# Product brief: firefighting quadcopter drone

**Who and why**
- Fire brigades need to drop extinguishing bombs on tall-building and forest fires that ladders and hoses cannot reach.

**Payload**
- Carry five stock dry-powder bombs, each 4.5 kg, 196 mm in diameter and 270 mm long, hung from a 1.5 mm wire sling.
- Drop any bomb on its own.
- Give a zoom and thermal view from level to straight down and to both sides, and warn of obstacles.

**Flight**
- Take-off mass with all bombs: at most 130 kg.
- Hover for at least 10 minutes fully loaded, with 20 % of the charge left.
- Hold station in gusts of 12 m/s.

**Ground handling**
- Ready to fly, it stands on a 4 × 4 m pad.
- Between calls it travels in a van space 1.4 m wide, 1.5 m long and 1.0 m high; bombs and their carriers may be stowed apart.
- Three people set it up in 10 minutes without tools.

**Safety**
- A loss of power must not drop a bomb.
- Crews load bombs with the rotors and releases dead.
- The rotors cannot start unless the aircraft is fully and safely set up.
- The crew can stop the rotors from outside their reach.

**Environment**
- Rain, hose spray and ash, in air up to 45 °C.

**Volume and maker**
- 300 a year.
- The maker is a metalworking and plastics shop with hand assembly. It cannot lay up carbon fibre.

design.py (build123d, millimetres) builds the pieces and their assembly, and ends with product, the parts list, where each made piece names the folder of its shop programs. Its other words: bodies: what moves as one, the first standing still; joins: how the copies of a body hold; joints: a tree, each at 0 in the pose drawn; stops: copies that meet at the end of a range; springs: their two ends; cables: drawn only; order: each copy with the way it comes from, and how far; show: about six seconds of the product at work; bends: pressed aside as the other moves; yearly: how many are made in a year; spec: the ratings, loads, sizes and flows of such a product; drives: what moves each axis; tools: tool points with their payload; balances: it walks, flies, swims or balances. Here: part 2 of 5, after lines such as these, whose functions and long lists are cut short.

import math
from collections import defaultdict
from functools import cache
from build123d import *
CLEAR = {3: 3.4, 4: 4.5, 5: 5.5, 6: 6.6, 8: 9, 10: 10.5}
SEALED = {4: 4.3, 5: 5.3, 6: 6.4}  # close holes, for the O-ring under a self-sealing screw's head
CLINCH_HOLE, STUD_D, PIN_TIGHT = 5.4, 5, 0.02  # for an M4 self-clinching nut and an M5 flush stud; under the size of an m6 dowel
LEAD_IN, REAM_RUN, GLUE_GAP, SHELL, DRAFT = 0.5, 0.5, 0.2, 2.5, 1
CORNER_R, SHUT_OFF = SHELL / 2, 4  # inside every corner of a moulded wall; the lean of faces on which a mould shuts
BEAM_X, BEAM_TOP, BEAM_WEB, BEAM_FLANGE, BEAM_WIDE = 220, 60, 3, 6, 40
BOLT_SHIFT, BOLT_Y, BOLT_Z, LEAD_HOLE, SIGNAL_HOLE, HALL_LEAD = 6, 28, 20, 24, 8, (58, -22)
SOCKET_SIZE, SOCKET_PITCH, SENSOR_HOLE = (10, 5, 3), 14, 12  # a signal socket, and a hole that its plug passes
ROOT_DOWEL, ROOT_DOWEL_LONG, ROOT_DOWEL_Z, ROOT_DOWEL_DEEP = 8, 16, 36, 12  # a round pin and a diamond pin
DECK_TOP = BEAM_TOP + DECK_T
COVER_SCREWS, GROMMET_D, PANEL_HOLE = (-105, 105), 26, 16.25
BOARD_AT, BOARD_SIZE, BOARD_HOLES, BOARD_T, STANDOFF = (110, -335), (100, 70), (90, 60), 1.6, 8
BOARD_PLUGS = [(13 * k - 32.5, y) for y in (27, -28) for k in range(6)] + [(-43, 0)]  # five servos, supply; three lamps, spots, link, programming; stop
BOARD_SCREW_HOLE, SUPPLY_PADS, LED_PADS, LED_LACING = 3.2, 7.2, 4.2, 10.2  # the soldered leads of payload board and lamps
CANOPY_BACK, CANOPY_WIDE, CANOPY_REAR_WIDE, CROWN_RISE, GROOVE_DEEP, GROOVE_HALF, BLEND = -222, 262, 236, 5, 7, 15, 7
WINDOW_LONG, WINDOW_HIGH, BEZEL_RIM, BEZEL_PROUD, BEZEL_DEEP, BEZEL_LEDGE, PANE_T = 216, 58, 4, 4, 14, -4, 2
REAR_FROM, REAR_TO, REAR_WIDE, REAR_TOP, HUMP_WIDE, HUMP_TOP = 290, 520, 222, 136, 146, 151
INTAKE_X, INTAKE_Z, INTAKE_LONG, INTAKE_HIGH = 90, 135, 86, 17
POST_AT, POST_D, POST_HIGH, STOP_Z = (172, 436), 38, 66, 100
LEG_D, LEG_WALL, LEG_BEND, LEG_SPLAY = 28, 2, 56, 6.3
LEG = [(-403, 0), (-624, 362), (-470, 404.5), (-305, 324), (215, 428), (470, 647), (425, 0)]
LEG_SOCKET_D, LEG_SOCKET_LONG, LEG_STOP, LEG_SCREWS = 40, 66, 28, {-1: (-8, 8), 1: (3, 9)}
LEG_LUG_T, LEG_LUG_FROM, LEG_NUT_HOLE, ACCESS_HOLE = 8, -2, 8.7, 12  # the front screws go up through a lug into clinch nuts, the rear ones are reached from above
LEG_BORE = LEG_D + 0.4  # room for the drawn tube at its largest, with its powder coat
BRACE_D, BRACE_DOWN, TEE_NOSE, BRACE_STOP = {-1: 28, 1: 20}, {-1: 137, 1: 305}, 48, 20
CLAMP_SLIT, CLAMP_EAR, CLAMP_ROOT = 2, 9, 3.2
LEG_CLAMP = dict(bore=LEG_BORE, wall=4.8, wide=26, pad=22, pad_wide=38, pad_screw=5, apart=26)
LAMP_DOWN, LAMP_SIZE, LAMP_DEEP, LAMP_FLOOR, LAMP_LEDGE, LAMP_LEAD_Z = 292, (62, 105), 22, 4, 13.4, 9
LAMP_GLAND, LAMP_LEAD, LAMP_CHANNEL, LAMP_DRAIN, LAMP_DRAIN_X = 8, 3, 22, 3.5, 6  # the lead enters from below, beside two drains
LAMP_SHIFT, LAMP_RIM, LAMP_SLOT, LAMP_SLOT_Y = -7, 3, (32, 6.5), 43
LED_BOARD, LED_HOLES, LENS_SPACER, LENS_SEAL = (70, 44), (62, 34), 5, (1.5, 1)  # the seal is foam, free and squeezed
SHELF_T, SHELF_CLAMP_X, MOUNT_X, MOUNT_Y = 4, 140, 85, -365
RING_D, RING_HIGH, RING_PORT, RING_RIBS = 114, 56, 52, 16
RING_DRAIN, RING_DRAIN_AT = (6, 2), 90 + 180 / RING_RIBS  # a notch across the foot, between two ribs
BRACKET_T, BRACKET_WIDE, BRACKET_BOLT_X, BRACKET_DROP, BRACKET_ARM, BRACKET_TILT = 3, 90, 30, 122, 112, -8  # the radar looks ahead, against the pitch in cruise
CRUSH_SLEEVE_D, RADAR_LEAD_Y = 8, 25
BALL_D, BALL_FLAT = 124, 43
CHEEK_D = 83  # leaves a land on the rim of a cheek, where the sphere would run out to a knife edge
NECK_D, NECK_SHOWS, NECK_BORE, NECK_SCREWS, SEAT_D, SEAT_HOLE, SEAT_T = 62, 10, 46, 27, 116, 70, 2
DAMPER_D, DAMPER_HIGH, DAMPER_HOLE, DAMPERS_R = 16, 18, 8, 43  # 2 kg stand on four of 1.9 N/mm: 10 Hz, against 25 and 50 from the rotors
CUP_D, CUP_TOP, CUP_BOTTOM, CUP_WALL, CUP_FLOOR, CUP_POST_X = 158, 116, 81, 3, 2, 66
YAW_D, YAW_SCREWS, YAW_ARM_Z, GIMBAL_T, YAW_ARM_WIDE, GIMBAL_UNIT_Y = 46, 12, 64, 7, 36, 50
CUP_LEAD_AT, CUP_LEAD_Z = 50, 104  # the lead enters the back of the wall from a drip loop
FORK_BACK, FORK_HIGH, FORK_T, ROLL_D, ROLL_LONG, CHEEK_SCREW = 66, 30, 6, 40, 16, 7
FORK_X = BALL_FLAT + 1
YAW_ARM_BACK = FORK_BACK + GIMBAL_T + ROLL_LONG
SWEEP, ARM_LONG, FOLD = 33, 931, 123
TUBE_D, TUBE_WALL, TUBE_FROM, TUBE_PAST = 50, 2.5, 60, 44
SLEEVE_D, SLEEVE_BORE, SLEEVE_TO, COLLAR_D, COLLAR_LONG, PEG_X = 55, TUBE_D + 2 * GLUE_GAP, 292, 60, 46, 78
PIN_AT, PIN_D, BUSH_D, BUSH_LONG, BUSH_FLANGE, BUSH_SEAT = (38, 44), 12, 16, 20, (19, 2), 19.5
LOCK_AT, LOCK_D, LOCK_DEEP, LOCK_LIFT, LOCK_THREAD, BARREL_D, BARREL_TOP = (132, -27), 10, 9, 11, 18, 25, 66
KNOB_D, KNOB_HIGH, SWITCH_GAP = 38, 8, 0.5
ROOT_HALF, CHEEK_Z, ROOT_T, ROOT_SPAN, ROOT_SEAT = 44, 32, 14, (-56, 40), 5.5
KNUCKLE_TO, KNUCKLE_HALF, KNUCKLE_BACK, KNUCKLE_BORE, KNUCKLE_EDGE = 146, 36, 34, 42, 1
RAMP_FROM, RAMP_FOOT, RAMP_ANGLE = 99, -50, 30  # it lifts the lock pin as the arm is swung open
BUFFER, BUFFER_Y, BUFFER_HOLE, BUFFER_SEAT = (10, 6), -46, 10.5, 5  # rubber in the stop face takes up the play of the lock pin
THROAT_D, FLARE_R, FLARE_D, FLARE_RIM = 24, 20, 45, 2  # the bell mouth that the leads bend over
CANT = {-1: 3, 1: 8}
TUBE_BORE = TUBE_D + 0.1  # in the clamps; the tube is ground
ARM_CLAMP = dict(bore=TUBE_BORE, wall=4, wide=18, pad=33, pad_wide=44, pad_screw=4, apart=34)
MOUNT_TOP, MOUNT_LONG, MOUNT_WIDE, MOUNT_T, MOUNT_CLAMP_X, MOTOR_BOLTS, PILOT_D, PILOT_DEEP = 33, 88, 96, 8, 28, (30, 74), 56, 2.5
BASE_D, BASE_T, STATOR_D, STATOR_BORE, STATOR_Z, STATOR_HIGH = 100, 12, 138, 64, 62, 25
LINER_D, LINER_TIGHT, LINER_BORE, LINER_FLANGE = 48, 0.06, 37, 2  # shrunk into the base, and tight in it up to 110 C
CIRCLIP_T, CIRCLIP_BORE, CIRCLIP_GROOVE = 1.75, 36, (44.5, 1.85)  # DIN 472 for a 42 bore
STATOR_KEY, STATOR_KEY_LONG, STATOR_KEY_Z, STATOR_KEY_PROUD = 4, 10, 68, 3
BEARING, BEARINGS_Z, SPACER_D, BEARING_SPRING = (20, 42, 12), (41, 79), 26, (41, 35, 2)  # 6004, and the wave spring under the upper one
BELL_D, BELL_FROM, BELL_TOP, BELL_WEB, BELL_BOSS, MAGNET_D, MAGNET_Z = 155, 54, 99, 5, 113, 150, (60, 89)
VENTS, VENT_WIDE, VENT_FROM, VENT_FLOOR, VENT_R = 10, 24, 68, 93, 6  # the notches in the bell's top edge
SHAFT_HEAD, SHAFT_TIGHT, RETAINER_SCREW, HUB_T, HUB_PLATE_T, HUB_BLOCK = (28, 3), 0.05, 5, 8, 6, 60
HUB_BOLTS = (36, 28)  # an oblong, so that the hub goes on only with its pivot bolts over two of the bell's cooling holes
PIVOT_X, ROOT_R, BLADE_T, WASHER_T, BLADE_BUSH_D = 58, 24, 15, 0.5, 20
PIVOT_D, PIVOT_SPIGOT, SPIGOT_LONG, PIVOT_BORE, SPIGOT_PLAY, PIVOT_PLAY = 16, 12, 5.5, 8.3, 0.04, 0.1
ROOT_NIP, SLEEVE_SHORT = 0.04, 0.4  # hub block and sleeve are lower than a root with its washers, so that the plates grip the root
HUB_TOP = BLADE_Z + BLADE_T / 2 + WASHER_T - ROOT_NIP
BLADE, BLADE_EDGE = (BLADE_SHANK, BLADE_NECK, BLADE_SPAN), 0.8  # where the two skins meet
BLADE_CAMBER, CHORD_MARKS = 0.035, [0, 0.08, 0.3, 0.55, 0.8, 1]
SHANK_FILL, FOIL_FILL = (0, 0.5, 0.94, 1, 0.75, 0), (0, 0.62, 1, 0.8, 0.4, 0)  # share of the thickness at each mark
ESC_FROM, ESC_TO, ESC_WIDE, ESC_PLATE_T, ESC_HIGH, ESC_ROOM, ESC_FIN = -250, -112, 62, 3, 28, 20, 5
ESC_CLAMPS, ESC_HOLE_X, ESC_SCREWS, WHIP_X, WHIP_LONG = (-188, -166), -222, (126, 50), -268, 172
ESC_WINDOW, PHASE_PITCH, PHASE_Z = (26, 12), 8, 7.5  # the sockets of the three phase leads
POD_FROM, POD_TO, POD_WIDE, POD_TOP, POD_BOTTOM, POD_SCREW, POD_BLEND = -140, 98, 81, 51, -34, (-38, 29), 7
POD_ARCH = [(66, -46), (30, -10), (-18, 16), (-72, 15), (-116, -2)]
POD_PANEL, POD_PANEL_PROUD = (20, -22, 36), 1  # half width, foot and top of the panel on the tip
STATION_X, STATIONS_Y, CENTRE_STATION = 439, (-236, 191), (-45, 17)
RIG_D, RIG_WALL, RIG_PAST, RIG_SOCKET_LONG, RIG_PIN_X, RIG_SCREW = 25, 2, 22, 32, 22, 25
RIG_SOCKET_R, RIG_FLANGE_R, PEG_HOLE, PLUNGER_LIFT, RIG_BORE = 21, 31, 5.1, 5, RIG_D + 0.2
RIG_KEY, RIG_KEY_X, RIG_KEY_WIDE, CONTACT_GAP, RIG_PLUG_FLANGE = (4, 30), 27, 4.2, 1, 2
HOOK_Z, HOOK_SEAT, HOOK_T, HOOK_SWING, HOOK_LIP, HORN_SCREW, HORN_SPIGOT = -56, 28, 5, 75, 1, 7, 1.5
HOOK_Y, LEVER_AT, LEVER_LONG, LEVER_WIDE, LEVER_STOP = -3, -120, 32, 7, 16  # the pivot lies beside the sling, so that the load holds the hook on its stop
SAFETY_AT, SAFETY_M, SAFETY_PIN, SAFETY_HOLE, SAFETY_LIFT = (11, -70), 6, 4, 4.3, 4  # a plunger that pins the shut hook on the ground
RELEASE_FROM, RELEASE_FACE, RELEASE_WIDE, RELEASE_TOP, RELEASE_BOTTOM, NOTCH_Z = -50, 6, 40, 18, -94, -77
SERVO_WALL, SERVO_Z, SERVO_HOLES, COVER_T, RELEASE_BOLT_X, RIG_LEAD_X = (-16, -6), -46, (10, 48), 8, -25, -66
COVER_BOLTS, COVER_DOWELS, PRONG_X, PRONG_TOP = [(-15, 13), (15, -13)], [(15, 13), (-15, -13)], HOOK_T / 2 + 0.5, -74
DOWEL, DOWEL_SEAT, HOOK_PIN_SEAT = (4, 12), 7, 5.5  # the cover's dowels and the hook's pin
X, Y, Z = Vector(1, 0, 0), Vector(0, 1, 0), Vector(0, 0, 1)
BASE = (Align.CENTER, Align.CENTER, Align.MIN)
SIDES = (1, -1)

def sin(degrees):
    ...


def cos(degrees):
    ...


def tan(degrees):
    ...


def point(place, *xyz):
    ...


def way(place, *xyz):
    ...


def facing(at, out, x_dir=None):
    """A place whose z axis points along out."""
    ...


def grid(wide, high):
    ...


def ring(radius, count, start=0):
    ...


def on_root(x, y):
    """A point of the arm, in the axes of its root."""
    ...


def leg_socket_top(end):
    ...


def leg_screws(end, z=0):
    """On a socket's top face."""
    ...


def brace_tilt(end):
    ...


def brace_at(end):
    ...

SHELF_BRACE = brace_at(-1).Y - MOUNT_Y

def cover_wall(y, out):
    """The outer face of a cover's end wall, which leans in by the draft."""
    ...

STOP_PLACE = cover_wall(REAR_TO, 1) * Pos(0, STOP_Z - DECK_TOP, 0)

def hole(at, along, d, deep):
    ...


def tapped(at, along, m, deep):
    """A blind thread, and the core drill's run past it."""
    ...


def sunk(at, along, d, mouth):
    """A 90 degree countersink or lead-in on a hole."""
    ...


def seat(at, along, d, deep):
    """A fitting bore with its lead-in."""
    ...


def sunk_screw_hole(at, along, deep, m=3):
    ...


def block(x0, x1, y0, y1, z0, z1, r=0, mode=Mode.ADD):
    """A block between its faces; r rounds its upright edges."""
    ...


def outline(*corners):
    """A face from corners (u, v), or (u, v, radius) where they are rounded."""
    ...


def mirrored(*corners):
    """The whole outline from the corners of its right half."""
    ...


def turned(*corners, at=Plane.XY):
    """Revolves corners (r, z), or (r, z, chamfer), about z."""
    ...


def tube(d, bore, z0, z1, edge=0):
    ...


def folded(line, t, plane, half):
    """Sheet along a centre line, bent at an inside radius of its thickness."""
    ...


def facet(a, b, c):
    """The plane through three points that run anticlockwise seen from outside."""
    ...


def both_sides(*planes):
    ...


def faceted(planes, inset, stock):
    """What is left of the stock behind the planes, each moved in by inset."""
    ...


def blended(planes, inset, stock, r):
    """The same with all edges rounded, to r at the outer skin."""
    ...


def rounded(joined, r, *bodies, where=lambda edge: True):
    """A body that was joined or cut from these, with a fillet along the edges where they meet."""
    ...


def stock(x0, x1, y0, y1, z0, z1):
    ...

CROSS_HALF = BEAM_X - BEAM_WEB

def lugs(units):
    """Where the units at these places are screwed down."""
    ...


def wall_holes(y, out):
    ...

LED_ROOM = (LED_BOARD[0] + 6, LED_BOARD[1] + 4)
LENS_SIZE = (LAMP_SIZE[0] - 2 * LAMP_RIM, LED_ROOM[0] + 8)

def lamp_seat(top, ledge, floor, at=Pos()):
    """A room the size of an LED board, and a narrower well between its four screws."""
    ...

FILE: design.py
@cache
def rear_body(inset):
    front, back = Plane(cover_wall(REAR_FROM, -1)).offset(-inset), Plane(cover_wall(REAR_TO, 1))
    flank = facet((REAR_WIDE, 0, DECK_TOP), (REAR_WIDE, 1, DECK_TOP), (REAR_WIDE - 16, 0, REAR_TOP))
    corner = facet((REAR_WIDE, REAR_TO, DECK_TOP + 6), (POST_AT[0], REAR_TO, STOP_Z + 8), (POST_AT[0] + 30, POST_AT[1] + 20, REAR_TOP))
    tail = Plane((0, REAR_TO, STOP_Z + 18), z_dir=(0, 1, 3))
    body = blended([back, tail, Plane((0, 0, REAR_TOP)), *both_sides(flank, corner)], inset, stock(-250, 250, 250, 560, DECK_TOP - 10, 200), BLEND)
    hump = [Plane((0, 0, HUMP_TOP)), Plane((0, 420, HUMP_TOP), z_dir=(0, 1, 2)), *both_sides(Plane((HUMP_WIDE, 0, REAR_TOP), z_dir=(3, 0, 1)))]
    hump = blended(hump, inset, stock(-250, 250, 250, 480, REAR_TOP - 20, 200), BLEND)
    body, hump = (solid.split(front, Keep.BOTTOM) for solid in (body, hump))
    body = rounded(body + hump, CORNER_R + inset, body, hump)
    return body.fillet(BLEND - 2 - inset, body.faces().sort_by(Axis.Y)[0].edges())


def intakes(out):
    """The two air intakes, from inside the front wall to so far outside it."""
    with BuildSketch(Plane.XZ.offset(out - REAR_FROM), mode=Mode.PRIVATE) as slots:
        with Locations((-INTAKE_X, INTAKE_Z), (INTAKE_X, INTAKE_Z)):
            SlotOverall(INTAKE_LONG, INTAKE_HIGH)
    return [Solid.extrude(f, (out + 2 * SHELL) * Y) for f in slots.sketch.faces()]


@cache
def make_rear_cover(drilled=True):
    with BuildPart() as cover:
        add(rear_body(0))
        add(rear_body(SHELL), mode=Mode.SUBTRACT)
        split(bisect_by=Plane.XY.offset(DECK_TOP))
        add(intakes(1), mode=Mode.SUBTRACT)
        for side in SIDES:
            hole((side * POST_AT[0], POST_AT[1], REAR_TOP), -Z, CLEAR[10], SHELL)
        if drilled:
            wall_holes(REAR_FROM, -1)
            wall_holes(REAR_TO, 1)
            hole(STOP_PLACE.position, way(STOP_PLACE, -Z), PANEL_HOLE, SHELL)
    return cover.part


# ---------------------------------------------------------------- Landing gear and what hangs on it

def leg_line():
    """The tube's corners, from the floor of one socket to the floor of the other."""
    corners = [Vector(*c) for c in LEG]
    for k, n in ((0, 1), (-1, -2)):
        corners[k] += (corners[n] - corners[k]).normalized() * LEG_STOP
    return corners


@cache
def make_leg():
    corners = leg_line()
    with BuildPart() as leg:
        with BuildLine() as path:
            FilletPolyline(*corners, radius=LEG_BEND)
        with BuildSketch(Plane(corners[0], x_dir=Z, z_dir=corners[1] - corners[0])):
            Circle(LEG_D / 2)
            Circle(LEG_D / 2 - LEG_WALL, mode=Mode.SUBTRACT)
        sweep(path=path.wire())
    return leg.part


def leg_socket(end):
    """A set screw holds the leg; its two ends are not parallel, so it cannot pull out while both sockets are bolted on"""
    top = leg_socket_top(end)
    with BuildPart() as socket:
        tube(LEG_SOCKET_D, 0, -LEG_SOCKET_LONG, 30)
        split(bisect_by=Plane(top), keep=Keep.BOTTOM)
        seat((0, 0, -LEG_SOCKET_LONG), Z, LEG_BORE, LEG_SOCKET_LONG - LEG_STOP)
        hole((-LEG_SOCKET_D / 2, 0, 14 - LEG_SOCKET_LONG), X, 6, 10)
        if end < 0:
            add(top * stock(-LEG_SOCKET_D, LEG_LUG_FROM, -LEG_SOCKET_D, LEG_SOCKET_D, -LEG_SOCKET_LONG, -LEG_LUG_T), mode=Mode.SUBTRACT)
        for at in (point(top, p) for p in leg_screws(end)):
            tapped(at, way(top, -Z), 6, 16) if end > 0 else hole(at, way(top, -Z), CLEAR[6], LEG_LUG_T)
    return socket.part


@cache
def make_front_leg_socket():
    return leg_socket(-1)


@cache
def make_rear_leg_socket():
    return leg_socket(1)


def clamp_screw_y(bore):
    return -bore / 2 - 9


def clamp_outline(bore, wall, pad, pad_wide, plate=None):
    """A slit collar with two ears below and a pad above; plate widens the pad."""
    with BuildSketch(mode=Mode.PRIVATE) as collar:
        Circle(bore / 2 + wall)
        with Locations((0, pad / 2)):
            Rectangle(pad_wide, pad)
        with Locations((0, clamp_screw_y(bore))):
            RectangleRounded(2 * CLAMP_EAR, 12, 2)
            Rectangle(2 * CLAMP_EAR, 9, align=(Align.CENTER, Align.MIN))
        if plate:
            with Locations((0, pad - plate[1] / 2)):
                Rectangle(*plate)
        fillet(collar.vertices().filter_by(lambda v: abs(math.hypot(v.X, v.Y) - bore / 2 - wall) < 0.01 and abs(v.Y) > 0.01), CLAMP_ROOT)
        Circle(bore / 2, mode=Mode.SUBTRACT)
        Rectangle(CLAMP_SLIT, bore * 2, align=(Align.CENTER, Align.MAX), mode=Mode.SUBTRACT)
    return collar.sketch


def clamp_screw(bore, z):
    hole((CLAMP_EAR, clamp_screw_y(bore), z), -X, CLEAR[5], CLAMP_EAR)
    hole((0, clamp_screw_y(bore), z), -X, 5, CLAMP_EAR)


def pad_clamp(bore, wall, wide, pad, pad_wide, pad_screw, apart, lead=0):
    with BuildPart() as clamp:
        extrude(clamp_outline(bore, wall, pad, pad_wide), wide / 2, both=True)
        clamp_screw(bore, 0)
        for side in SIDES:
            tapped((side * apart / 2, pad, 0), -Y, pad_screw, 2 * pad_screw)
        if lead:
            hole((0, pad, 0), -Y, lead, pad)
    return clamp.part


@cache
def make_leg_clamp():
    return pad_clamp(**LEG_CLAMP)


def tee(end):
    d, along = BRACE_D[end], Vector(0, cos(brace_tilt(end)), sin(brace_tilt(end)))
    with BuildPart() as fitting:
        extrude(Pos(Z=-d / 2 - 2) * clamp_outline(LEG_BORE, LEG_CLAMP["wall"], TEE_NOSE, d + 10), d + 11)
        clamp_screw(LEG_BORE, 3.5)
        hole(along * BRACE_STOP, along, d + 0.25, TEE_NOSE)
    return fitting.part


@cache
def make_front_tee():
    return tee(-1)


@cache
def make_rear_tee():
    return tee(1)


def brace_half(end):
    return brace_at(end).X - BRACE_STOP - 0.3


def brace(end):
    with BuildPart() as bar:
        with BuildSketch(Plane.YZ):
            Circle(BRACE_D[end] / 2)
            Circle(BRACE_D[end] / 2 - LEG_WALL, mode=Mode.SUBTRACT)
        extrude(amount=brace_half(end), both=True)
        if end > 0:
            for side in SIDES:
                hole((side * BRACKET_BOLT_X, -BRACE_D[end], 0), Y, CRUSH_SLEEVE_D + 0.1, 2 * BRACE_D[end])
    return bar.part


@cache
def make_front_brace():
    return brace(-1)


@cache
def make_rear_brace():
    return brace(1)


LED_PLACE, LENS_SEAT, LAMP_SUMP = Pos(Y=LAMP_SHIFT) * Rot(Z=90), LAMP_DEEP - PANE_T - LENS_SEAL[1], LAMP_SHIFT - LED_ROOM[0] / 2


@cache
def make_lamp_housing():
    (wide, high), (lens_wide, lens_high) = LAMP_SIZE, LENS_SIZE
    with BuildPart() as housing:
        block(-wide / 2, wide / 2, -high / 2, high / 2, 0, LAMP_DEEP, 4)
        block(-lens_wide / 2, lens_wide / 2, LAMP_SHIFT - lens_high / 2, LAMP_SHIFT + lens_high / 2, LENS_SEAT, LAMP_DEEP, 4, Mode.SUBTRACT)
        with BuildSketch(Plane((0, LAMP_SLOT_Y, LENS_SEAT))):
            SlotOverall(*LAMP_SLOT)
        extrude(amount=LAMP_DEEP - LENS_SEAT, mode=Mode.SUBTRACT)
        lamp_seat(LAMP_DEEP, LAMP_LEDGE, LAMP_FLOOR, LED_PLACE)
        for x, y in grid(*LED_HOLES):
            tapped(point(LED_PLACE, x, y, LAMP_LEDGE), -Z, 3, 5.5)
        block(-LAMP_CHANNEL / 2, LAMP_CHANNEL / 2, LAMP_SUMP, LAMP_SHIFT, LAMP_FLOOR, LAMP_LEDGE, 4, Mode.SUBTRACT)
        for side in SIDES:
            hole((side * LEG_CLAMP["apart"] / 2, 0, 0), Z, SEALED[5], LAMP_FLOOR)
            hole((side * LAMP_DRAIN_X, LAMP_SUMP + LAMP_DRAIN / 2 + 1, 0), Z, LAMP_DRAIN, LAMP_FLOOR)
        hole((0, -high / 2, LAMP_LEAD_Z), Y, LAMP_GLAND, high / 2)  # M8
    return housing.part


@cache
def make_lamp_lens():
    wide, high = (v / 2 - 0.2 for v in LENS_SIZE)
    with BuildPart() as lens:
        block(-wide, wide, -high, high, 0, PANE_T, 4)
        for y, x in grid(*LED_HOLES):
            hole((x, y, 0), Z, CLEAR[3], PANE_T)
    return lens.part


@cache
def make_lens_seal():
    with BuildPart() as seal:
        with BuildSketch():
            RectangleRounded(*(v - 0.2 for v in LENS_SIZE), 4)
            RectangleRounded(*LED_ROOM, 4, rotation=90, mode=Mode.SUBTRACT)
        extrude(amount=LENS_SEAL[0])
    return seal.part


def circuit_board(size, holes, lead_hole, leads):
    with BuildPart() as board:
        block(-size[0] / 2, size[0] / 2, -size[1] / 2, size[1] / 2, 0, BOARD_T, 3)
        for x, y in grid(*holes):
            hole((x, y, 0), Z, BOARD_SCREW_HOLE, BOARD_T)
        for x, y in leads:
            hole((x, y, 0), Z, lead_hole, BOARD_T)
    return board.part


@cache
def make_lamp_board():
    return circuit_board(LED_BOARD, LED_HOLES, 2.2, [(-LED_LACING, side * LED_PADS / 2) for side in SIDES])


@cache
def make_payload_board():
    x, y = BOARD_PLUGS[5]
    return circuit_board(BOARD_SIZE, BOARD_HOLES, 3, [(x + side * SUPPLY_PADS / 2, y) for side in SIDES])


@cache
def make_payload_shelf():
    """It is the roof of both mounts; only the radar's lead passes it, in a bush."""
    with BuildPart() as shelf:
        extrude(mirrored((SHELF_CLAMP_X + 14, SHELF_BRACE - 22, 6), (MOUNT_X + RING_D / 2 + 4, RING_D / 2, 30)), SHELF_T)
        hole((-MOUNT_X, 0, 0), Z, SENSOR_HOLE, SHELF_T)
        for side in SIDES:
            for x, y in ring(RING_PORT, 4, 45):
                hole((side * MOUNT_X + x, y, 0), Z, CLEAR[4], SHELF_T)
            for end in SIDES:
                hole((side * SHELF_CLAMP_X, SHELF_BRACE + end * LEG_CLAMP["apart"] / 2, 0), Z, CLEAR[5], SHELF_T)
    return shelf.part


def ring_section():
    with BuildSketch() as section:
        Circle(RING_D / 2 - 1)
        with PolarLocations(RING_D / 2, RING_RIBS):
            RectangleRounded(6, 5, 1)
        Circle(RING_D / 2 - 3.5, mode=Mode.SUBTRACT)
        with PolarLocations(RING_PORT, 4, 45):
            Circle(4.5)
            Circle(1.65, mode=Mode.SUBTRACT)
        fillet(section.vertices().filter_by(lambda v: abs(math.hypot(v.X, v.Y) - RING_D / 2 + 3.5) < 0.01 and abs(v.Y) > 1), 2)
    return section.sketch


@cache
def make_ribbed_mount():
    with BuildPart() as mount:
        extrude(ring_section(), RING_HIGH)
        for x, y in ring(RING_PORT, 4, 45):
            hole((x, y, 0), Z, 4, 11)
            hole((x, y, RING_HIGH), -Z, 4, 11)
        Box(2 * RING_D, *RING_DRAIN, rotation=(0, 0, RING_DRAIN_AT), align=BASE, mode=Mode.SUBTRACT)
    return mount.part


BRACKET_Y = -BRACE_D[1] / 2 - BRACKET_T / 2
BRACKET_LINE = [(BRACKET_Y, 14), (BRACKET_Y, -BRACKET_DROP), (BRACKET_Y - BRACKET_ARM * cos(BRACKET_TILT), -BRACKET_DROP - BRACKET_ARM * sin(BRACKET_TILT))]
BRACKET_PAD = Pos(0, *BRACKET_LINE[1]) * Rot(X=BRACKET_TILT) * Pos(0, -60, -BRACKET_T / 2)


@cache
def make_radar_bracket():
    with BuildPart() as bracket:
        folded(BRACKET_LINE, BRACKET_T, Plane.YZ, BRACKET_WIDE / 2)
        for side in SIDES:
            hole((side * BRACKET_BOLT_X, 0, 0), -Y, CLEAR[5], BRACE_D[1])
            hole(point(BRACKET_PAD, side * BRACKET_BOLT_X, 0, 0), way(BRACKET_PAD, Z), CLEAR[4], BRACKET_T)
        hole(point(BRACKET_PAD, 0, RADAR_LEAD_Y, 0), way(BRACKET_PAD, Z), SENSOR_HOLE, BRACKET_T)
    return bracket.part


# ---------------------------------------------------------------- Gimbal

GIMBAL_UNIT_SCREWS = [(0, GIMBAL_UNIT_Y + x) for x, _ in lugs({"Gimbal controller": (0, 0)})]
SEAT_Z = CUP_TOP + NECK_SHOWS
CARRIER_Z = SEAT_Z + SEAT_T + DAMPER_HIGH
CUP_LEAD = Rot(Z=CUP_LEAD_AT) * facing((CUP_D / 2, 0, CUP_LEAD_Z), X, Y)


@cache
def make_damper_seat():
    """Closes the ribbed mount below; the dampers stand on it."""
    with BuildPart() as plate:
        tube(SEAT_D, SEAT_HOLE, 0, SEAT_T)
        for x, y in ring(RING_PORT, 4, 45):
            hole((x, y, 0), Z, CLEAR[4], SEAT_T)
        for x, y in ring(DAMPERS_R, 4):
            hole((x, y, 0), Z, DAMPER_HOLE, SEAT_T)
    return plate.part


@cache
def make_damper_carrier():
    """It lies on the dampers, and is too wide for the seat's hole: the gimbal cannot drop if they tear"""
    with BuildPart() as carrier:
        extrude(outline(*[(x, y, 7) for x, y in ring(DAMPERS_R + 10, 4)]), SEAT_T)
        for x, y in ring(DAMPERS_R, 4):
            hole((x, y, 0), Z, DAMPER_HOLE, SEAT_T)
        for x, y in ring(NECK_SCREWS, 4, 45):
            hole((x, y, 0), Z, CLEAR[3], SEAT_T)
    return carrier.part


@cache
def make_gimbal_neck():
    with BuildPart() as neck:
        tube(NECK_D, NECK_BORE, CUP_TOP, CARRIER_Z, LEAD_IN)
        for x, y in ring(NECK_SCREWS, 4, 45):
            tapped((x, y, CUP_TOP), Z, 3, 8)
            tapped((x, y, CARRIER_Z), -Z, 3, 8)
    return neck.part


@cache
def make_gimbal_cup():
    """Its roof is closed over the yaw motor."""
    r = CUP_D / 2
    with BuildPart() as cup:
        turned((0, CUP_TOP), (r, CUP_TOP, 2), (r, CUP_BOTTOM, 0.5), (r - 2, CUP_BOTTOM), (r - 2, CUP_BOTTOM + CUP_FLOOR), (r - CUP_WALL - 1, CUP_BOTTOM + CUP_FLOOR),
               (r - CUP_WALL - 1, CUP_TOP - CUP_WALL), (0, CUP_TOP - CUP_WALL))
        for x, y in GIMBAL_UNIT_SCREWS:
            hole((x, y, CUP_TOP), -Z, SEALED[4], CUP_WALL)
        for x, y in ring(YAW_SCREWS + 4, 2) + ring(CUP_POST_X, 2) + ring(NECK_SCREWS, 4, 45):
            hole((x, y, CUP_TOP), -Z, CLEAR[3], CUP_WALL)
        hole(CUP_LEAD.position, way(CUP_LEAD, -Z), SENSOR_HOLE, 2 * CUP_WALL)
    return cup.part


@cache
def make_gimbal_floor():
    with BuildPart() as floor:
        tube(CUP_D - 4.4, YAW_D + 2, CUP_BOTTOM, CUP_BOTTOM + CUP_FLOOR)
        for x, y in ring(CUP_POST_X, 2):
            hole((x, y, CUP_BOTTOM), Z, CLEAR[3], CUP_FLOOR)
    return floor.part


@cache
def make_yaw_arm():
    """Reaches round behind the ball"""
    top, back = YAW_ARM_Z + GIMBAL_T, YAW_ARM_BACK + GIMBAL_T
    side_view = outline((-18, YAW_ARM_Z), (YAW_ARM_BACK, YAW_ARM_Z, 36), (YAW_ARM_BACK, -18), (back, -18), (back, top, 36 + GIMBAL_T), (-18, top))
    with BuildPart() as arm:
        extrude(Plane.YZ * side_view, YAW_ARM_WIDE / 2, both=True)
        for side in SIDES:
            sunk_screw_hole((side * YAW_SCREWS, 0, YAW_ARM_Z), Z, GIMBAL_T)
            hole((side * YAW_SCREWS, back, 0), -Y, CLEAR[3], GIMBAL_T)
        hole((0, back, 0), -Y, SIGNAL_HOLE, GIMBAL_T)
    return arm.part


@cache
def make_roll_fork():
    with BuildPart() as fork:
        inside, outside = [(FORK_X, -15), (FORK_X, FORK_BACK, 16)], [(FORK_X + FORK_T, FORK_BACK + GIMBAL_T, 22), (FORK_X + FORK_T, -15)]
        half = outside + inside
        extrude(outline(*half, *[(-c[0], *c[1:]) for c in half[::-1]]), FORK_HIGH / 2, both=True)
        hole((0, FORK_BACK, 0), Y, SIGNAL_HOLE, GIMBAL_T)
        for side in SIDES:
            sunk_screw_hole((side * YAW_SCREWS, FORK_BACK, 0), Y, GIMBAL_T)
            for z in SIDES:
                hole((side * FORK_X, 0, z * CHEEK_SCREW), side * X, CLEAR[3], FORK_T)
    return fork.part


CHEEK_SEAT = FORK_X + FORK_T + 5


@cache
def make_ball_cheek():
    """Completes the ball beside the fork; z is the pitch axis."""
    with BuildPart() as cheek:
        Sphere(BALL_D / 2)
        with BuildSketch(Plane.XY.offset(FORK_X + 1)):
            Circle(CHEEK_D / 2)
        extrude(amount=BALL_D, mode=Mode.INTERSECT)
        block(-FORK_HIGH / 2 - 0.2, FORK_HIGH / 2 + 0.2, -20, BALL_D, FORK_X, FORK_X + FORK_T, 4, Mode.SUBTRACT)
        for side in SIDES:
            hole((side * CHEEK_SCREW, 0, FORK_X), Z, CLEAR[3], BALL_D)
            hole((side * CHEEK_SCREW, 0, CHEEK_SEAT), Z, 6.5, BALL_D)
    return cheek.part


# ---------------------------------------------------------------- Folding arm

@cache
def make_arm_root():
    """A clevis on the side beam, the same either way up: plunger above, Hall switch below."""
    pin, lock = on_root(*PIN_AT), on_root(*LOCK_AT)
    with BuildPart() as root:
        with BuildSketch():
            with Locations((ROOT_T / 2, sum(ROOT_SPAN) / 2)):
                Rectangle(ROOT_T, ROOT_SPAN[1] - ROOT_SPAN[0])
            with Locations(pin, lock):
                Circle(15)
            make_hull()
        extrude(amount=ROOT_HALF, both=True)
        block(ROOT_T, 150, -150, 150, -CHEEK_Z, CHEEK_Z, mode=Mode.SUBTRACT)
        hole((*pin, ROOT_HALF), -Z, PIN_D, 2 * ROOT_HALF)
        hole((*lock, ROOT_HALF), -Z, LOCK_THREAD, 2 * ROOT_HALF)
        for side in SIDES:
            sunk((*pin, side * ROOT_HALF), -side * Z, PIN_D, PIN_D + 2 * LEAD_IN)
            seat((0, -BOLT_SHIFT, side * ROOT_DOWEL_Z), X, ROOT_DOWEL - PIN_TIGHT, ROOT_DOWEL_DEEP + 1)
        hole((0, -BOLT_SHIFT, 0), X, LEAD_HOLE, ROOT_T)
        hole((ROOT_T, BUFFER_Y, 0), -X, BUFFER_HOLE, BUFFER_SEAT)
        for y, z in grid(2 * BOLT_Y, 2 * BOLT_Z):
            hole((0, y - BOLT_SHIFT, z), X, CLEAR[8], ROOT_T)
            hole((ROOT_SEAT, y - BOLT_SHIFT, z), X, 14, ROOT_T - ROOT_SEAT)
    return root.part


KNUCKLE_Z = CHEEK_Z - 0.1
RAMP_TOP = RAMP_FOOT + LOCK_DEEP / tan(RAMP_ANGLE)


@cache
def make_knuckle():
    """The same either way up: a ramp and a lock hole on each face."""
    stop = lambda y: ((ROOT_T - y * sin(SWEEP)) / cos(SWEEP), y)  # this face lies on the root when the arm is open
    (px, py), half, back = PIN_AT, KNUCKLE_HALF, KNUCKLE_BACK
    plan = outline(stop(-half), (RAMP_FROM - 9, -half, 11), (RAMP_FROM, RAMP_FOOT, 3), (KNUCKLE_TO, RAMP_FOOT, 3), (KNUCKLE_TO, half - 3, 3), (px + 34, half - 3, 12),
                   (px + 8, py + 15, 14), (px - 17, py + 15, 12), (px - 17, py - 2, 12), (back, 26, 11), (back, (ROOT_T - back * cos(SWEEP)) / sin(SWEEP)))
    with BuildPart() as knuckle:
        extrude(plan, KNUCKLE_Z, both=True)
        chamfer(knuckle.edges().filter_by(lambda edge: abs(edge.center().Z) > 1), KNUCKLE_EDGE)
        seat((KNUCKLE_TO, 0, 0), -X, SLEEVE_D + GLUE_GAP, KNUCKLE_TO - TUBE_FROM)
        hole((0, 0, 0), X, KNUCKLE_BORE, TUBE_FROM)
        hole((px, py, -KNUCKLE_Z), Z, BUSH_D, 2 * KNUCKLE_Z)
        for side in SIDES:
            split(bisect_by=Plane((0, RAMP_TOP, side * KNUCKLE_Z), z_dir=(0, -sin(RAMP_ANGLE), side * cos(RAMP_ANGLE))), keep=Keep.BOTTOM)
            hole((px, py, side * KNUCKLE_Z), -side * Z, BUSH_SEAT, BUSH_FLANGE[1] + 0.1)
            sunk((px, py, side * (KNUCKLE_Z - BUSH_FLANGE[1] - 0.1)), -side * Z, BUSH_D, BUSH_D + 2 * LEAD_IN)
            seat((*LOCK_AT, side * KNUCKLE_Z), -side * Z, LOCK_D + 0.2, LOCK_DEEP + 1)
        hole((PEG_X, -half, 0), Y, 6, half)
    return knuckle.part


@cache
def make_lead_guide():
    """A bell mouth in the knuckle's back; z = 0 lies under its flange."""
    throat, mouth, r = THROAT_D / 2, FLARE_D / 2 - 1, KNUCKLE_BORE / 2 - GLUE_GAP / 2
    waist = FLARE_RIM - math.sqrt(FLARE_R ** 2 - (FLARE_R + throat - mouth) ** 2)
    with BuildPart() as guide:
        with BuildSketch(Plane.XZ):
            with BuildLine():
                Polyline((throat, waist), (throat, waist - 2), (throat + 2, waist - 5), (r - LEAD_IN, waist - 5), (r, waist - 5 + LEAD_IN), (r, 0),
                         (FLARE_D / 2, 0), (FLARE_D / 2, FLARE_RIM), (mouth, FLARE_RIM))
                RadiusArc((throat, waist), (mouth, FLARE_RIM), FLARE_R)
            make_face()
        revolve(axis=Axis.Z)
    return guide.part


@cache
def make_hinge_bush():
    """It is pressed in down to its flange, and its bore closes by 0.05."""
    r, bore, (flange, thick) = BUSH_D / 2 + 0.03, PIN_D / 2 + 0.04, BUSH_FLANGE
    with BuildPart() as bush:
        turned((bore, 0, 0.4), (r, 0, 0.4), (r, BUSH_LONG - thick), (flange / 2, BUSH_LONG - thick), (flange / 2, BUSH_LONG, 0.4), (bore, BUSH_LONG, 0.4))
    return bush.part


PIN_FOOT = -ROOT_HALF - 0.2  # the washer is clamped to the pin, and does not squeeze the clevis


@cache
def make_hinge_pin():
    r = PIN_D / 2 - 0.01
    with BuildPart() as pin:
        turned((0, PIN_FOOT), (r, PIN_FOOT, 0.8), (r, ROOT_HALF), (9, ROOT_HALF), (9, ROOT_HALF + 3, 0.5), (0, ROOT_HALF + 3))
        tapped((0, 0, PIN_FOOT), Z, 6, 12)
    return pin.part


@cache
def make_pin_washer():
    with BuildPart() as washer:
        tube(20, CLEAR[6], 0, 3)
    return washer.part


SPRING_FROM, SPRING_TO = ROOT_HALF - 4, BARREL_TOP - 3

@cache
def make_lock_barrel():
    r = LOCK_THREAD / 2
    with BuildPart() as barrel:
        turned((6, CHEEK_Z + 0.5, 0.4), (r, CHEEK_Z + 0.5, 1), (r, ROOT_HALF - 3), (r - 1.2, ROOT_HALF - 3), (r - 1.2, ROOT_HALF), (BARREL_D / 2, ROOT_HALF),
               (BARREL_D / 2, BARREL_TOP, 1), (3.55, BARREL_TOP), (3.55, SPRING_TO), (6, SPRING_TO))
        for side in SIDES:  # spanner flats
            block(side * 16 - 5, side * 16 + 5, -15, 15, BARREL_TOP - 10, BARREL_TOP, mode=Mode.SUBTRACT)
    return barrel.part


@cache
def make_lock_pin():
    r, tip, step = LOCK_D / 2, CHEEK_Z - LOCK_DEEP, SPRING_TO - LOCK_LIFT
    with BuildPart() as pin:
        turned((0, tip), (r, tip, 1.5), (r, CHEEK_Z + 1), (5.95, CHEEK_Z + 1), (5.95, SPRING_FROM), (4.2, SPRING_FROM), (4.2, step), (3.5, step),
               (3.5, BARREL_TOP, 0.3), (0, BARREL_TOP))
        tapped((0, 0, BARREL_TOP), -Z, 4, 8)
    return pin.part


LOCK_SPRING = dict(wire=1, outer=11, active_coils=6, free_length=33, fitted_length=SPRING_TO - SPRING_FROM)


@cache
def make_lock_spring():
    with BuildPart() as spring:
        tube(LOCK_SPRING["outer"], LOCK_SPRING["outer"] - 2 * LOCK_SPRING["wire"], 0, LOCK_SPRING["fitted_length"])
    return spring.part


@cache
def make_lock_knob():
    """Its flat underside is what the lock switch sees."""
    with BuildPart() as knob:
        turned((CLEAR[4] / 2, 0), (KNOB_D / 2, 0, LEAD_IN), (KNOB_D / 2, KNOB_HIGH, 1), (4, KNOB_HIGH), (4, 4), (CLEAR[4] / 2, 4))
    return knob.part


def arm_tube(d, bore, x0, x1):
    with BuildSketch(Plane.YZ.offset(x0)) as section:
        Circle(d / 2)
        Circle(bore / 2, mode=Mode.SUBTRACT)
    extrude(section.sketch, x1 - x0)


@cache
def make_arm_sleeve():
    with BuildPart() as sleeve:
        arm_tube(SLEEVE_D, SLEEVE_BORE, TUBE_FROM, SLEEVE_TO)
        hole((PEG_X, 0, 0), -Y, 6.1, SLEEVE_D)
    return sleeve.part


@cache
def make_arm_collar():
    with BuildPart() as collar:
        arm_tube(COLLAR_D, SLEEVE_D + GLUE_GAP, SLEEVE_TO - COLLAR_LONG, SLEEVE_TO)
    return collar.part


def spar(end):
    """z is the motor's axis; a peg hole for each hand sets the cant."""
    with BuildPart() as arm:
        arm_tube(TUBE_D, TUBE_D - 2 * TUBE_WALL, TUBE_FROM, ARM_LONG + TUBE_PAST)
        for side in SIDES:
            hole((PEG_X, 0, 0), (0, side * cos(CANT[end]), -end * sin(CANT[end])), 6.1, TUBE_D)
        hole((ARM_LONG, 0, 0), Z, PEG_HOLE, TUBE_D)
        hole((ARM_LONG + ESC_HOLE_X, 0, 0), Z, LEAD_HOLE, TUBE_D)
        if end > 0:
            hole((ARM_LONG + WHIP_X, 0, 0), -Z, SIGNAL_HOLE, TUBE_D)
    return arm.part


@cache
def make_front_arm_tube():
    return spar(-1)


@cache
def make_rear_arm_tube():
    return spar(1)


@cache
def make_arm_clamp():
    return pad_clamp(**ARM_CLAMP, lead=SIGNAL_HOLE)


ESC_X, ESC_Z, ESC_SINK = (ESC_FROM + ESC_TO) / 2, ARM_CLAMP["pad"] + ESC_PLATE_T, 6


@cache
def make_controller_plate():
    with BuildPart() as plate:
        block(ESC_FROM, ESC_TO, -ESC_WIDE / 2, ESC_WIDE / 2, 0, ESC_PLATE_T, 10)
        hole((ESC_HOLE_X, 0, 0), Z, LEAD_HOLE, ESC_PLATE_T)
        for x, y in grid(*ESC_SCREWS):
            hole((ESC_X + x, y, 0), Z, 3, ESC_PLATE_T)
        for x in ESC_CLAMPS:
            for side in SIDES:
                hole((x, side * ARM_CLAMP["apart"] / 2, 0), Z, CLEAR[4], ESC_PLATE_T)
    return plate.part


@cache
def make_controller_cover():
    """The motor controller's heat sink."""
    long, wide = (ESC_TO - ESC_FROM) / 2, ESC_WIDE / 2
    with BuildPart() as cover:
        block(-long, long, -wide, wide, 0, ESC_HIGH, 10)
        block(3 - long, long - 3, 11 - wide, wide - 11, 0, ESC_ROOM, 5.5, Mode.SUBTRACT)
        block(11 - long, long - 11, 3 - wide, wide - 3, 0, ESC_ROOM, 5.5, Mode.SUBTRACT)
        block(long - 10, long + 10, -ESC_WINDOW[0] / 2, ESC_WINDOW[0] / 2, 0, ESC_WINDOW[1], mode=Mode.SUBTRACT)
        with Locations((0, 0, ESC_HIGH - ESC_FIN)), GridLocations(0, 9, 1, 5):
            Box(3 * long, 6.5, ESC_FIN, align=BASE, mode=Mode.SUBTRACT)
        for x, y in grid(*ESC_SCREWS):
            hole((x, y, 0), Z, CLEAR[3], ESC_HIGH)
            hole((x, y, ESC_HIGH), -Z, 6, ESC_SINK)
    return cover.part


def mount_section():
    return clamp_outline(TUBE_BORE, 4, MOUNT_TOP, 44, (MOUNT_WIDE, MOUNT_T))


@cache
def make_motor_mount():
    """A long split clamp, pegged to the tube under the motor; z runs along the tube and y up the motor."""
    with BuildPart() as mount:
        extrude(mount_section(), MOUNT_LONG / 2, both=True)
        seat((0, MOUNT_TOP, 0), -Y, PILOT_D, PILOT_DEEP)
        hole((0, MOUNT_TOP, 0), -Y, 5, MOUNT_TOP)
        for z, x in grid(*MOTOR_BOLTS):
            hole((x, MOUNT_TOP, z), -Y, CLEAR[8], MOUNT_T)
        for side in SIDES:
            clamp_screw(TUBE_BORE, side * MOUNT_CLAMP_X)
            tapped((side * MOUNT_WIDE / 2, POD_SCREW[1], POD_SCREW[0]), -side * X, 4, 10)
    return mount.part


# ---------------------------------------------------------------- Motor and propeller

STATOR_TOP, BELL_ROOF, LINER_TOP = STATOR_Z + STATOR_HIGH, BELL_TOP - BELL_WEB, BEARINGS_Z[1] + BEARING[2]


@cache
def make_motor_base():
    """It swells by 0.03 on the liner. The stator is bonded and keyed"""
    r, boss = LINER_D / 2, STATOR_BORE / 2 - 0.06
    with BuildPart() as base:
        turned((r, MOUNT_TOP, LEAD_IN), (BASE_D / 2, MOUNT_TOP, LEAD_IN), (BASE_D / 2, MOUNT_TOP + BASE_T, LEAD_IN), (34, MOUNT_TOP + BASE_T), (34, STATOR_Z),
               (boss, STATOR_Z), (boss, STATOR_TOP, 1), (r, STATOR_TOP))
        for x, y in grid(*MOTOR_BOLTS):
            hole((x, y, MOUNT_TOP), Z, 8, BASE_T)
        hole((0, 0, STATOR_KEY_Z), X, STATOR_KEY - PIN_TIGHT, STATOR_BORE)
    return base.part


@cache
def make_bearing_liner():
    """Steel, so that the fits hold when the motor is hot; its bores close in the base, the lower by 0.03 and the upper by 0.02, and its flange is the motor's pilot.
    The lower bearing is pressed in (42 M7) between shoulder and circlip, and takes the lift; the upper one floats (42 H7) on a wave spring"""
    r, (low, high), (groove, wide) = BEARING[1] / 2, BEARINGS_Z, CIRCLIP_GROOVE
    tight, free, outside, pilot = r + 0.005, r + 0.012, (LINER_D + LINER_TIGHT) / 2, PILOT_D / 2 - 0.03
    foot, shoulder, floor = MOUNT_TOP - LINER_FLANGE, low + BEARING[2], high - BEARING_SPRING[2]
    with BuildPart() as liner:
        turned((tight, foot, LEAD_IN), (pilot, foot, LEAD_IN), (pilot, MOUNT_TOP), (outside, MOUNT_TOP), (outside, LINER_TOP, 1), (free, LINER_TOP, LEAD_IN),
               (free, floor), (LINER_BORE / 2, floor), (LINER_BORE / 2, shoulder), (tight, shoulder),
               (tight, low), (groove / 2, low), (groove / 2, low - wide), (tight, low - wide))
    return liner.part


@cache
def make_motor_bell():
    r, m = BELL_D / 2, MAGNET_D / 2
    with BuildPart() as bell:
        turned((m, BELL_FROM, LEAD_IN), (r, BELL_FROM, LEAD_IN), (r, BELL_TOP - 4), (r - 6, BELL_TOP), (36, BELL_TOP), (31, BELL_BOSS),
               (BEARING[0] / 2, BELL_BOSS, LEAD_IN), (BEARING[0] / 2, BELL_ROOF), (m - 4, BELL_ROOF), (m - 4, MAGNET_Z[1]), (m, MAGNET_Z[1]))
        for x, y in ring(53, VENTS):  # cooling air
            hole((x, y, BELL_ROOF), Z, 22, BELL_WEB)
        with BuildSketch(Plane.XY.offset(VENT_FLOOR)):
            with PolarLocations(VENT_FROM + VENT_WIDE / 2, VENTS):
                RectangleRounded(VENT_WIDE, VENT_WIDE, VENT_R)
        extrude(amount=BELL_TOP - VENT_FLOOR, mode=Mode.SUBTRACT)
        for x, y in grid(*HUB_BOLTS):
            hole((x, y, BELL_BOSS), -Z, 6, BELL_BOSS - BELL_ROOF)
    return bell.part


@cache
def make_motor_shaft():
    """Its head takes the lift from the bell and centres the hub"""
    r, head, foot = BEARING[0] / 2, SHAFT_HEAD[0] / 2 - 0.02, BEARINGS_Z[0] + 0.3
    with BuildPart() as shaft:
        turned((0, foot), (r, foot, 1), (r, BELL_ROOF - 1), (r + SHAFT_TIGHT / 2, BELL_ROOF), (r + SHAFT_TIGHT / 2, BELL_BOSS), (head, BELL_BOSS),
               (head, BELL_BOSS + SHAFT_HEAD[1], LEAD_IN), (0, BELL_BOSS + SHAFT_HEAD[1]))
        for x, y in ring(RETAINER_SCREW, 2):
            tapped((x, y, foot), Z, 5, 14)
    return shaft.part


@cache
def make_bell_spacer():
    with BuildPart() as spacer:
        tube(SPACER_D, BEARING[0] + 0.1, LINER_TOP, BELL_ROOF, 0.3)
    return spacer.part


@cache
def make_bearing_spacer():
    """Its collar keeps it within 0.5 of the axis until the shaft has found it."""
    bore, r, collar, low, high = BEARING[0] / 2 + 0.05, SPACER_D / 2, LINER_BORE / 2 - 0.5, BEARINGS_Z[0] + BEARING[2], BEARINGS_Z[1]
    with BuildPart() as spacer:
        turned((bore, low, 0.3), (r, low, 0.3), (r, low + 2), (collar, low + 2, 0.3), (collar, low + 5, 0.3), (r, low + 5), (r, high, 0.3), (bore, high, 1))
    return spacer.part


@cache
def make_shaft_retainer():
    """Two screws off the axis hold it, whichever way the rotor turns"""
    with BuildPart() as retainer:
        tube(SPACER_D, 0, BEARINGS_Z[0] - 4, BEARINGS_Z[0], 0.3)
        for x, y in ring(RETAINER_SCREW, 2):
            hole((x, y, BEARINGS_Z[0]), -Z, CLEAR[5], 4)
    return retainer.part


def hub_plate(z, t):
    plan = outline(*[(a * x, b * y, r) for a, b, turn in ((1, 1, 1), (-1, 1, -1), (-1, -1, 1), (1, -1, -1))
                     for x, y, r in [(PIVOT_X + ROOT_R - 1, 22, 21), (30, HUB_BLOCK / 2, 20)][::turn]])
    extrude(Pos(Z=z) * plan, t)
    for side in SIDES:
        hole((side * PIVOT_X, 0, z), Z, PIVOT_SPIGOT, t)


@cache
def make_propeller_hub():
    """The ends of its middle block stop the blades when they are folded."""
    stop = PIVOT_X - ROOT_R - 0.1
    with BuildPart() as hub:
        hub_plate(BELL_BOSS, HUB_T)
        block(-stop, stop, 3 - HUB_BLOCK / 2, HUB_BLOCK / 2 - 3, BELL_BOSS + HUB_T, HUB_TOP, 1)
        seat((0, 0, BELL_BOSS), Z, SHAFT_HEAD[0], HUB_TOP - BELL_BOSS)
        for x, y in grid(*HUB_BOLTS):
            hole((x, y, BELL_BOSS), Z, CLEAR[6], HUB_TOP - BELL_BOSS)
    return hub.part


@cache
def make_hub_plate():
    with BuildPart() as plate:
        hub_plate(0, HUB_PLATE_T)
        hole((0, 0, 0), Z, 20, HUB_PLATE_T)
        for x, y in grid(*HUB_BOLTS):
            hole((x, y, 0), Z, CLEAR[6], HUB_PLATE_T)
    return plate.part


@cache
def make_pivot_sleeve():
    """The blade swings on it, in grease. It takes the pull alone: its shoulders stay clear of the bolt's clamp, and its play keeps the flap moment off it"""
    bore, spigot, r, long = PIVOT_BORE / 2, (PIVOT_SPIGOT - SPIGOT_PLAY) / 2, (PIVOT_D - PIVOT_PLAY) / 2, BLADE_T + 2 * WASHER_T - SLEEVE_SHORT
    with BuildPart() as sleeve:
        turned((bore, -SPIGOT_LONG), (spigot, -SPIGOT_LONG, 0.4), (spigot, 0), (r, 0, 0.3), (r, long, 0.3), (spigot, long), (spigot, long + SPIGOT_LONG, 0.4), (bore, long + SPIGOT_LONG))
    return sleeve.part


@cache
def make_friction_washer():
    with BuildPart() as washer:
        tube(2 * ROOT_R - 4, PIVOT_D + 0.4, 0, WASHER_T)
    return washer.part


@cache
def make_blade_bush():
    with BuildPart() as bush:
        tube(BLADE_BUSH_D - GLUE_GAP, PIVOT_D, 0.2 - BLADE_T / 2, BLADE_T / 2 - 0.2, 0.4)
    return bush.part


def blade_edges(row):
    """Middle of the leading and of the trailing edge."""
    x, ahead, behind, pitch, _, droop = row
    return Vector(x, ahead * cos(pitch), droop + ahead * sin(pitch)), Vector(x, -behind * cos(pitch), droop - behind * sin(pitch))


def blade_curve(row, side):
    """The aerofoil's back (1), camber line (0) or face (-1), from the leading edge to the trailing one."""
    lead, trail = blade_edges(row)
    thick, bite = row[4] - BLADE_EDGE, min(row[3] / 7, 1)
    camber = BLADE_CAMBER * (lead - trail).length * bite
    fill = [a + (b - a) * bite for a, b in zip(SHANK_FILL, FOIL_FILL)]
    points = [lead + (trail - lead) * t + Z * (4 * camber * t * (1 - t) + side * (BLADE_EDGE + thick * f) / 2) for t, f in zip(CHORD_MARKS, fill)]
    return Edge.make_spline(points, parameters=CHORD_MARKS)


def blade_section(row):
    back, face = (blade_curve(row, side) for side in SIDES)
    return Wire([back, Edge.make_line(back @ 1, face @ 1), face, Edge.make_line(face @ 0, back @ 0)])


@cache
def make_blade_ccw():
    """Carbon skins 0.9 thick on a foam core: 50 N m2 in torsion at 0.7 of the radius, so that it does not flutter below twice its peak speed."""
    with BuildPart() as blade:
        add([Solid.make_loft([blade_section(row) for row in rows]) for rows in BLADE])
        turned((0, -BLADE_T / 2), (ROOT_R - 2, -BLADE_T / 2), (ROOT_R, -2), (ROOT_R, 2), (ROOT_R - 2, BLADE_T / 2), (0, BLADE_T / 2))
        hole((0, 0, -BLADE_T / 2), Z, BLADE_BUSH_D, BLADE_T)
    return blade.part


@cache
def make_blade_cw():
    with BuildPart() as blade:
        add(make_blade_ccw().mirror(Plane.XZ))
    return blade.part


def pod_arch(grow, y):
    centre = Vector(-30, 0, -30)
    corners = [Vector(x, 0, z) for x, z in POD_ARCH] + [Vector(-62, 0, -46)]
    corners = [c + (c - centre).normalized() * grow + Y * y for c in corners]
    return Wire([Edge.make_spline(corners[:-1], parameters=[0, 1, 2, 3, 4]), Edge.make_line(corners[-2], corners[-1]), Edge.make_line(corners[-1], corners[0])])


POD_ROOF, POD_FLOOR = Plane((0, 0, POD_TOP), z_dir=(0, tan(DRAFT), 1)), Plane((0, 0, POD_BOTTOM), z_dir=(0, tan(DRAFT), -1))
POD_BACK, POD_RAMP = Plane((POD_FROM, 0, 0), z_dir=(-1, tan(DRAFT), 0)), Plane((POD_FROM, 0, 12), z_dir=(-4, 0.1, 3))


@cache
def pod_body(inset):
    """The half on +y; it is drawn from the mould along y."""
    belly = facet((0, POD_WIDE, 24), (1, POD_WIDE, 24), (0, 48, POD_BOTTOM))
    walls = [POD_ROOF, POD_FLOOR, Plane((0, POD_WIDE, 0), z_dir=Y), belly, POD_BACK, POD_RAMP, Plane((POD_FROM, 44, 0), z_dir=(-4, 9, 0)),
             Plane((POD_TO, 0, 14), z_dir=(5, 0.1, 2)), Plane((POD_TO, 0, 14), z_dir=(6, 0.12, -1)),
             Plane((POD_TO, 28, 0), z_dir=(1, 0.8, 0)), Plane((28, POD_WIDE, 0), z_dir=(1, 2, -0.1))]
    body = blended(walls, inset, stock(-200, 200, -10, 100, -80, 80), POD_BLEND)
    scoop = Solid.make_loft([pod_arch(1.2 * inset - 2, 20), pod_arch(1.2 * inset + 2, 100)], True).split(belly.offset(-6 - inset), Keep.TOP)
    scoop = scoop.fillet(CORNER_R + inset, scoop.edges() - scoop.faces().sort_by(Axis.Y)[-1].edges())
    body = rounded(body - scoop, CORNER_R + SHELL - inset, body, scoop)
    if not inset:
        half, foot, top = POD_PANEL
        panel = Plane.YZ.offset(POD_TO - 20) * outline((-5, foot - 1), (half, foot, 4), (half, top, 4), (-5, top + 1))
        body += faceted(walls, -POD_PANEL_PROUD, Solid.extrude(panel.face(), 30 * X))
    well = Solid.make_cone(4.2 + inset, 5 + inset, 40, Plane((POD_SCREW[0], MOUNT_WIDE / 2 + SHELL - inset, POD_SCREW[1]), z_dir=Y))
    return rounded(body - well, CORNER_R, body, well) if inset else body - well


def pod_windows():
    """For the motor, the tube, the controller and the ears of the motor mount; their straight edges lean, so that the mould can shut along them."""
    lean, side, ears, wide = tan(SHUT_OFF), ESC_WIDE / 2 + 0.5, MOUNT_LONG / 2 + 0.3, 17
    back, floor = ESC_TO + 1, ARM_CLAMP["pad"] - 2
    edges = [Plane((back, side, 0), z_dir=(1, lean, 0)), Plane((0, side, floor), z_dir=(0, lean, -1))]
    notch = Pos(Z=POD_BOTTOM - 5) * mirrored((ears + (wide + 1) * lean, -1), (ears, wide, 2))
    return [Solid.make_cylinder(BELL_D / 2 - 5, 16, Plane((0, 0, POD_TOP - 6))),
            Solid.make_cylinder(TUBE_D / 2 + 0.3, 29, Plane((POD_FROM - 5, 0, 0), z_dir=X)),
            faceted(edges, 0, stock(POD_FROM, 0, -1, side, 0, POD_TOP + 10)),
            Solid.extrude(notch.face(), 10 * Z)]


@cache
def make_pod_left():
    with BuildPart() as pod:
        add(pod_body(0))
        add(pod_body(SHELL), mode=Mode.SUBTRACT)
        split(bisect_by=Plane.XZ, keep=Keep.BOTTOM)
        add(pod_windows(), mode=Mode.SUBTRACT)
        hole((POD_SCREW[0], MOUNT_WIDE / 2, POD_SCREW[1]), Y, CLEAR[4], SHELL)
    return pod.part


@cache
def make_pod_right():
    with BuildPart() as pod:
        add(make_pod_left().mirror(Plane.XZ))
    return pod.part


# ---------------------------------------------------------------- Bomb stations

RIG_KEY_FLOOR = RIG_KEY_X - RIG_KEY[0] / 2 - 0.1


@cache
def make_rack_socket():
    """x points down, to the plunger; the slot in its mouth takes the outrigger's key, and stops it where the plunger finds its hole."""
    r = RIG_BORE / 2
    with BuildPart() as socket:
        turned((r, 0), (RIG_FLANGE_R, 0, LEAD_IN), (RIG_FLANGE_R, 8, LEAD_IN), (RIG_SOCKET_R, 8), (RIG_SOCKET_R, RIG_SOCKET_LONG, LEAD_IN), (r, RIG_SOCKET_LONG, 1))
        hole((0, 0, RIG_PIN_X), X, 8, RIG_SOCKET_R)
        block(-RIG_KEY_WIDE / 2, RIG_KEY_WIDE / 2, 0, RIG_FLANGE_R, RIG_KEY_FLOOR, RIG_SOCKET_LONG, mode=Mode.SUBTRACT)
        for side in SIDES:
            hole((side * RIG_SCREW, 0, 0), Z, 5, 8)
    return socket.part


RIG_FROM = BEAM_X - STATION_X


@cache
def make_outrigger():
    with BuildPart() as rig:
        arm_tube(RIG_D, RIG_D - 2 * RIG_WALL, RIG_FROM + CONTACT_GAP + RIG_PLUG_FLANGE, RIG_PAST)
        hole((RIG_FROM + RIG_KEY_X, -RIG_D, 0), Y, RIG_KEY[0] - PIN_TIGHT, 2 * RIG_D)
        hole((RIG_FROM + RIG_PIN_X, 0, 0), -Z, CLEAR[5], RIG_D)
        hole((RELEASE_BOLT_X, -RIG_D, 0), Y, PEG_HOLE, 2 * RIG_D)
        hole((RIG_LEAD_X, 0, 0), -Z, SIGNAL_HOLE, RIG_D)
    return rig.part


@cache
def make_centre_tube():
    with BuildPart() as rig:
        arm_tube(RIG_D, RIG_D - 2 * RIG_WALL, 0.5 - CROSS_HALF, CROSS_HALF - 0.5)
        hole((RELEASE_BOLT_X, -RIG_D, 0), Y, PEG_HOLE, 2 * RIG_D)
    return rig.part


def polar(r, a, aside=0):
    """A point of the hook: r from the pivot, a degrees on from straight down, and so far aside the way that it opens."""
    return r * sin(a) + aside * cos(a), aside * sin(a) - r * cos(a)


HOOK = facing((0, HOOK_Y, HOOK_Z), X, Y)
HOOK_PINS = [(0, 0), polar(LEVER_STOP, LEVER_AT, -(LEVER_WIDE + DOWEL[0]) / 2)]  # the pivot, and the stop that the lever shuts on


def release_plate(x0, x1, top=RELEASE_TOP):
    """Two prongs guide the sling into the notch, and strip it off the hook; they stand closer to the hook than the rope is thick."""
    half = RELEASE_WIDE / 2
    side_view = mirrored((half, RELEASE_TOP, 3), (half, NOTCH_Z + 6), (half - 6, RELEASE_BOTTOM), (6, RELEASE_BOTTOM), (3.5, RELEASE_BOTTOM + 5), (3.5, NOTCH_Z, 3.4))
    extrude(Plane.YZ.offset(x0) * (side_view & mirrored((half + 1, top), (half + 1, RELEASE_BOTTOM - 1))), x1 - x0)


@cache
def make_release_body():
    with BuildPart() as body:
        release_plate(*SERVO_WALL)
        release_plate(SERVO_WALL[1], -PRONG_X, PRONG_TOP)
        with BuildSketch(Plane.YZ.offset(RELEASE_FROM)):
            RectangleRounded(RELEASE_WIDE, 2 * RELEASE_TOP, 3)
        extrude(amount=RELEASE_FACE - RELEASE_FROM)
        with BuildSketch(Plane.YZ.offset(RELEASE_FROM)):  # two cheeks shield the servo
            with Locations((0, NOTCH_Z + 6)):
                Rectangle(RELEASE_WIDE, -NOTCH_Z - 6, align=(Align.CENTER, Align.MIN))
            with Locations((HOOK_Y / 2, -RELEASE_TOP)):
                RectangleRounded(28, 80, 5.5, align=(Align.CENTER, Align.MAX), mode=Mode.SUBTRACT)
        extrude(amount=SERVO_WALL[0] - RELEASE_FROM)
        with BuildSketch(Plane.YZ.offset(SERVO_WALL[0])):
            with Locations((HOOK_Y, SERVO_Z)):
                RectangleRounded(21, 41, 3.2)
        extrude(amount=SERVO_WALL[1] - SERVO_WALL[0], mode=Mode.SUBTRACT)
        seat((RELEASE_FROM, 0, 0), X, RIG_BORE, RELEASE_FACE - RELEASE_FROM)
        hole((RELEASE_BOLT_X, -RELEASE_WIDE, 0), Y, PEG_HOLE, 2 * RELEASE_WIDE)
        for y, z in grid(*SERVO_HOLES):
            hole((SERVO_WALL[0], HOOK_Y + y, SERVO_Z + z), X, 3, SERVO_WALL[1] - SERVO_WALL[0])
        for y, z in COVER_BOLTS:
            tapped((RELEASE_FACE, y, z), -X, 4, 10)
        for y, z in COVER_DOWELS:
            seat((RELEASE_FACE, y, z), -X, DOWEL[0] - PIN_TIGHT, DOWEL_SEAT + REAM_RUN)
    return body.part


@cache
def make_release_cover():
    with BuildPart() as cover:
        release_plate(RELEASE_FACE, RELEASE_FACE + COVER_T)
        release_plate(PRONG_X, RELEASE_FACE, PRONG_TOP)
        hole((RELEASE_FACE, 0, 0), X, RIG_BORE + 0.3, COVER_T)
        for x, y in HOOK_PINS:
            seat(point(HOOK, x, y, RELEASE_FACE), X, DOWEL[0] - PIN_TIGHT, HOOK_PIN_SEAT + REAM_RUN)
        hole((RELEASE_FACE, *SAFETY_AT), X, SAFETY_M, COVER_T)
        for y, z in COVER_DOWELS:
            seat((RELEASE_FACE, y, z), X, DOWEL[0] + PIN_TIGHT, COVER_T)
        for y, z in COVER_BOLTS:
            hole((RELEASE_FACE, y, z), X, CLEAR[4], COVER_T)
    return cover.part
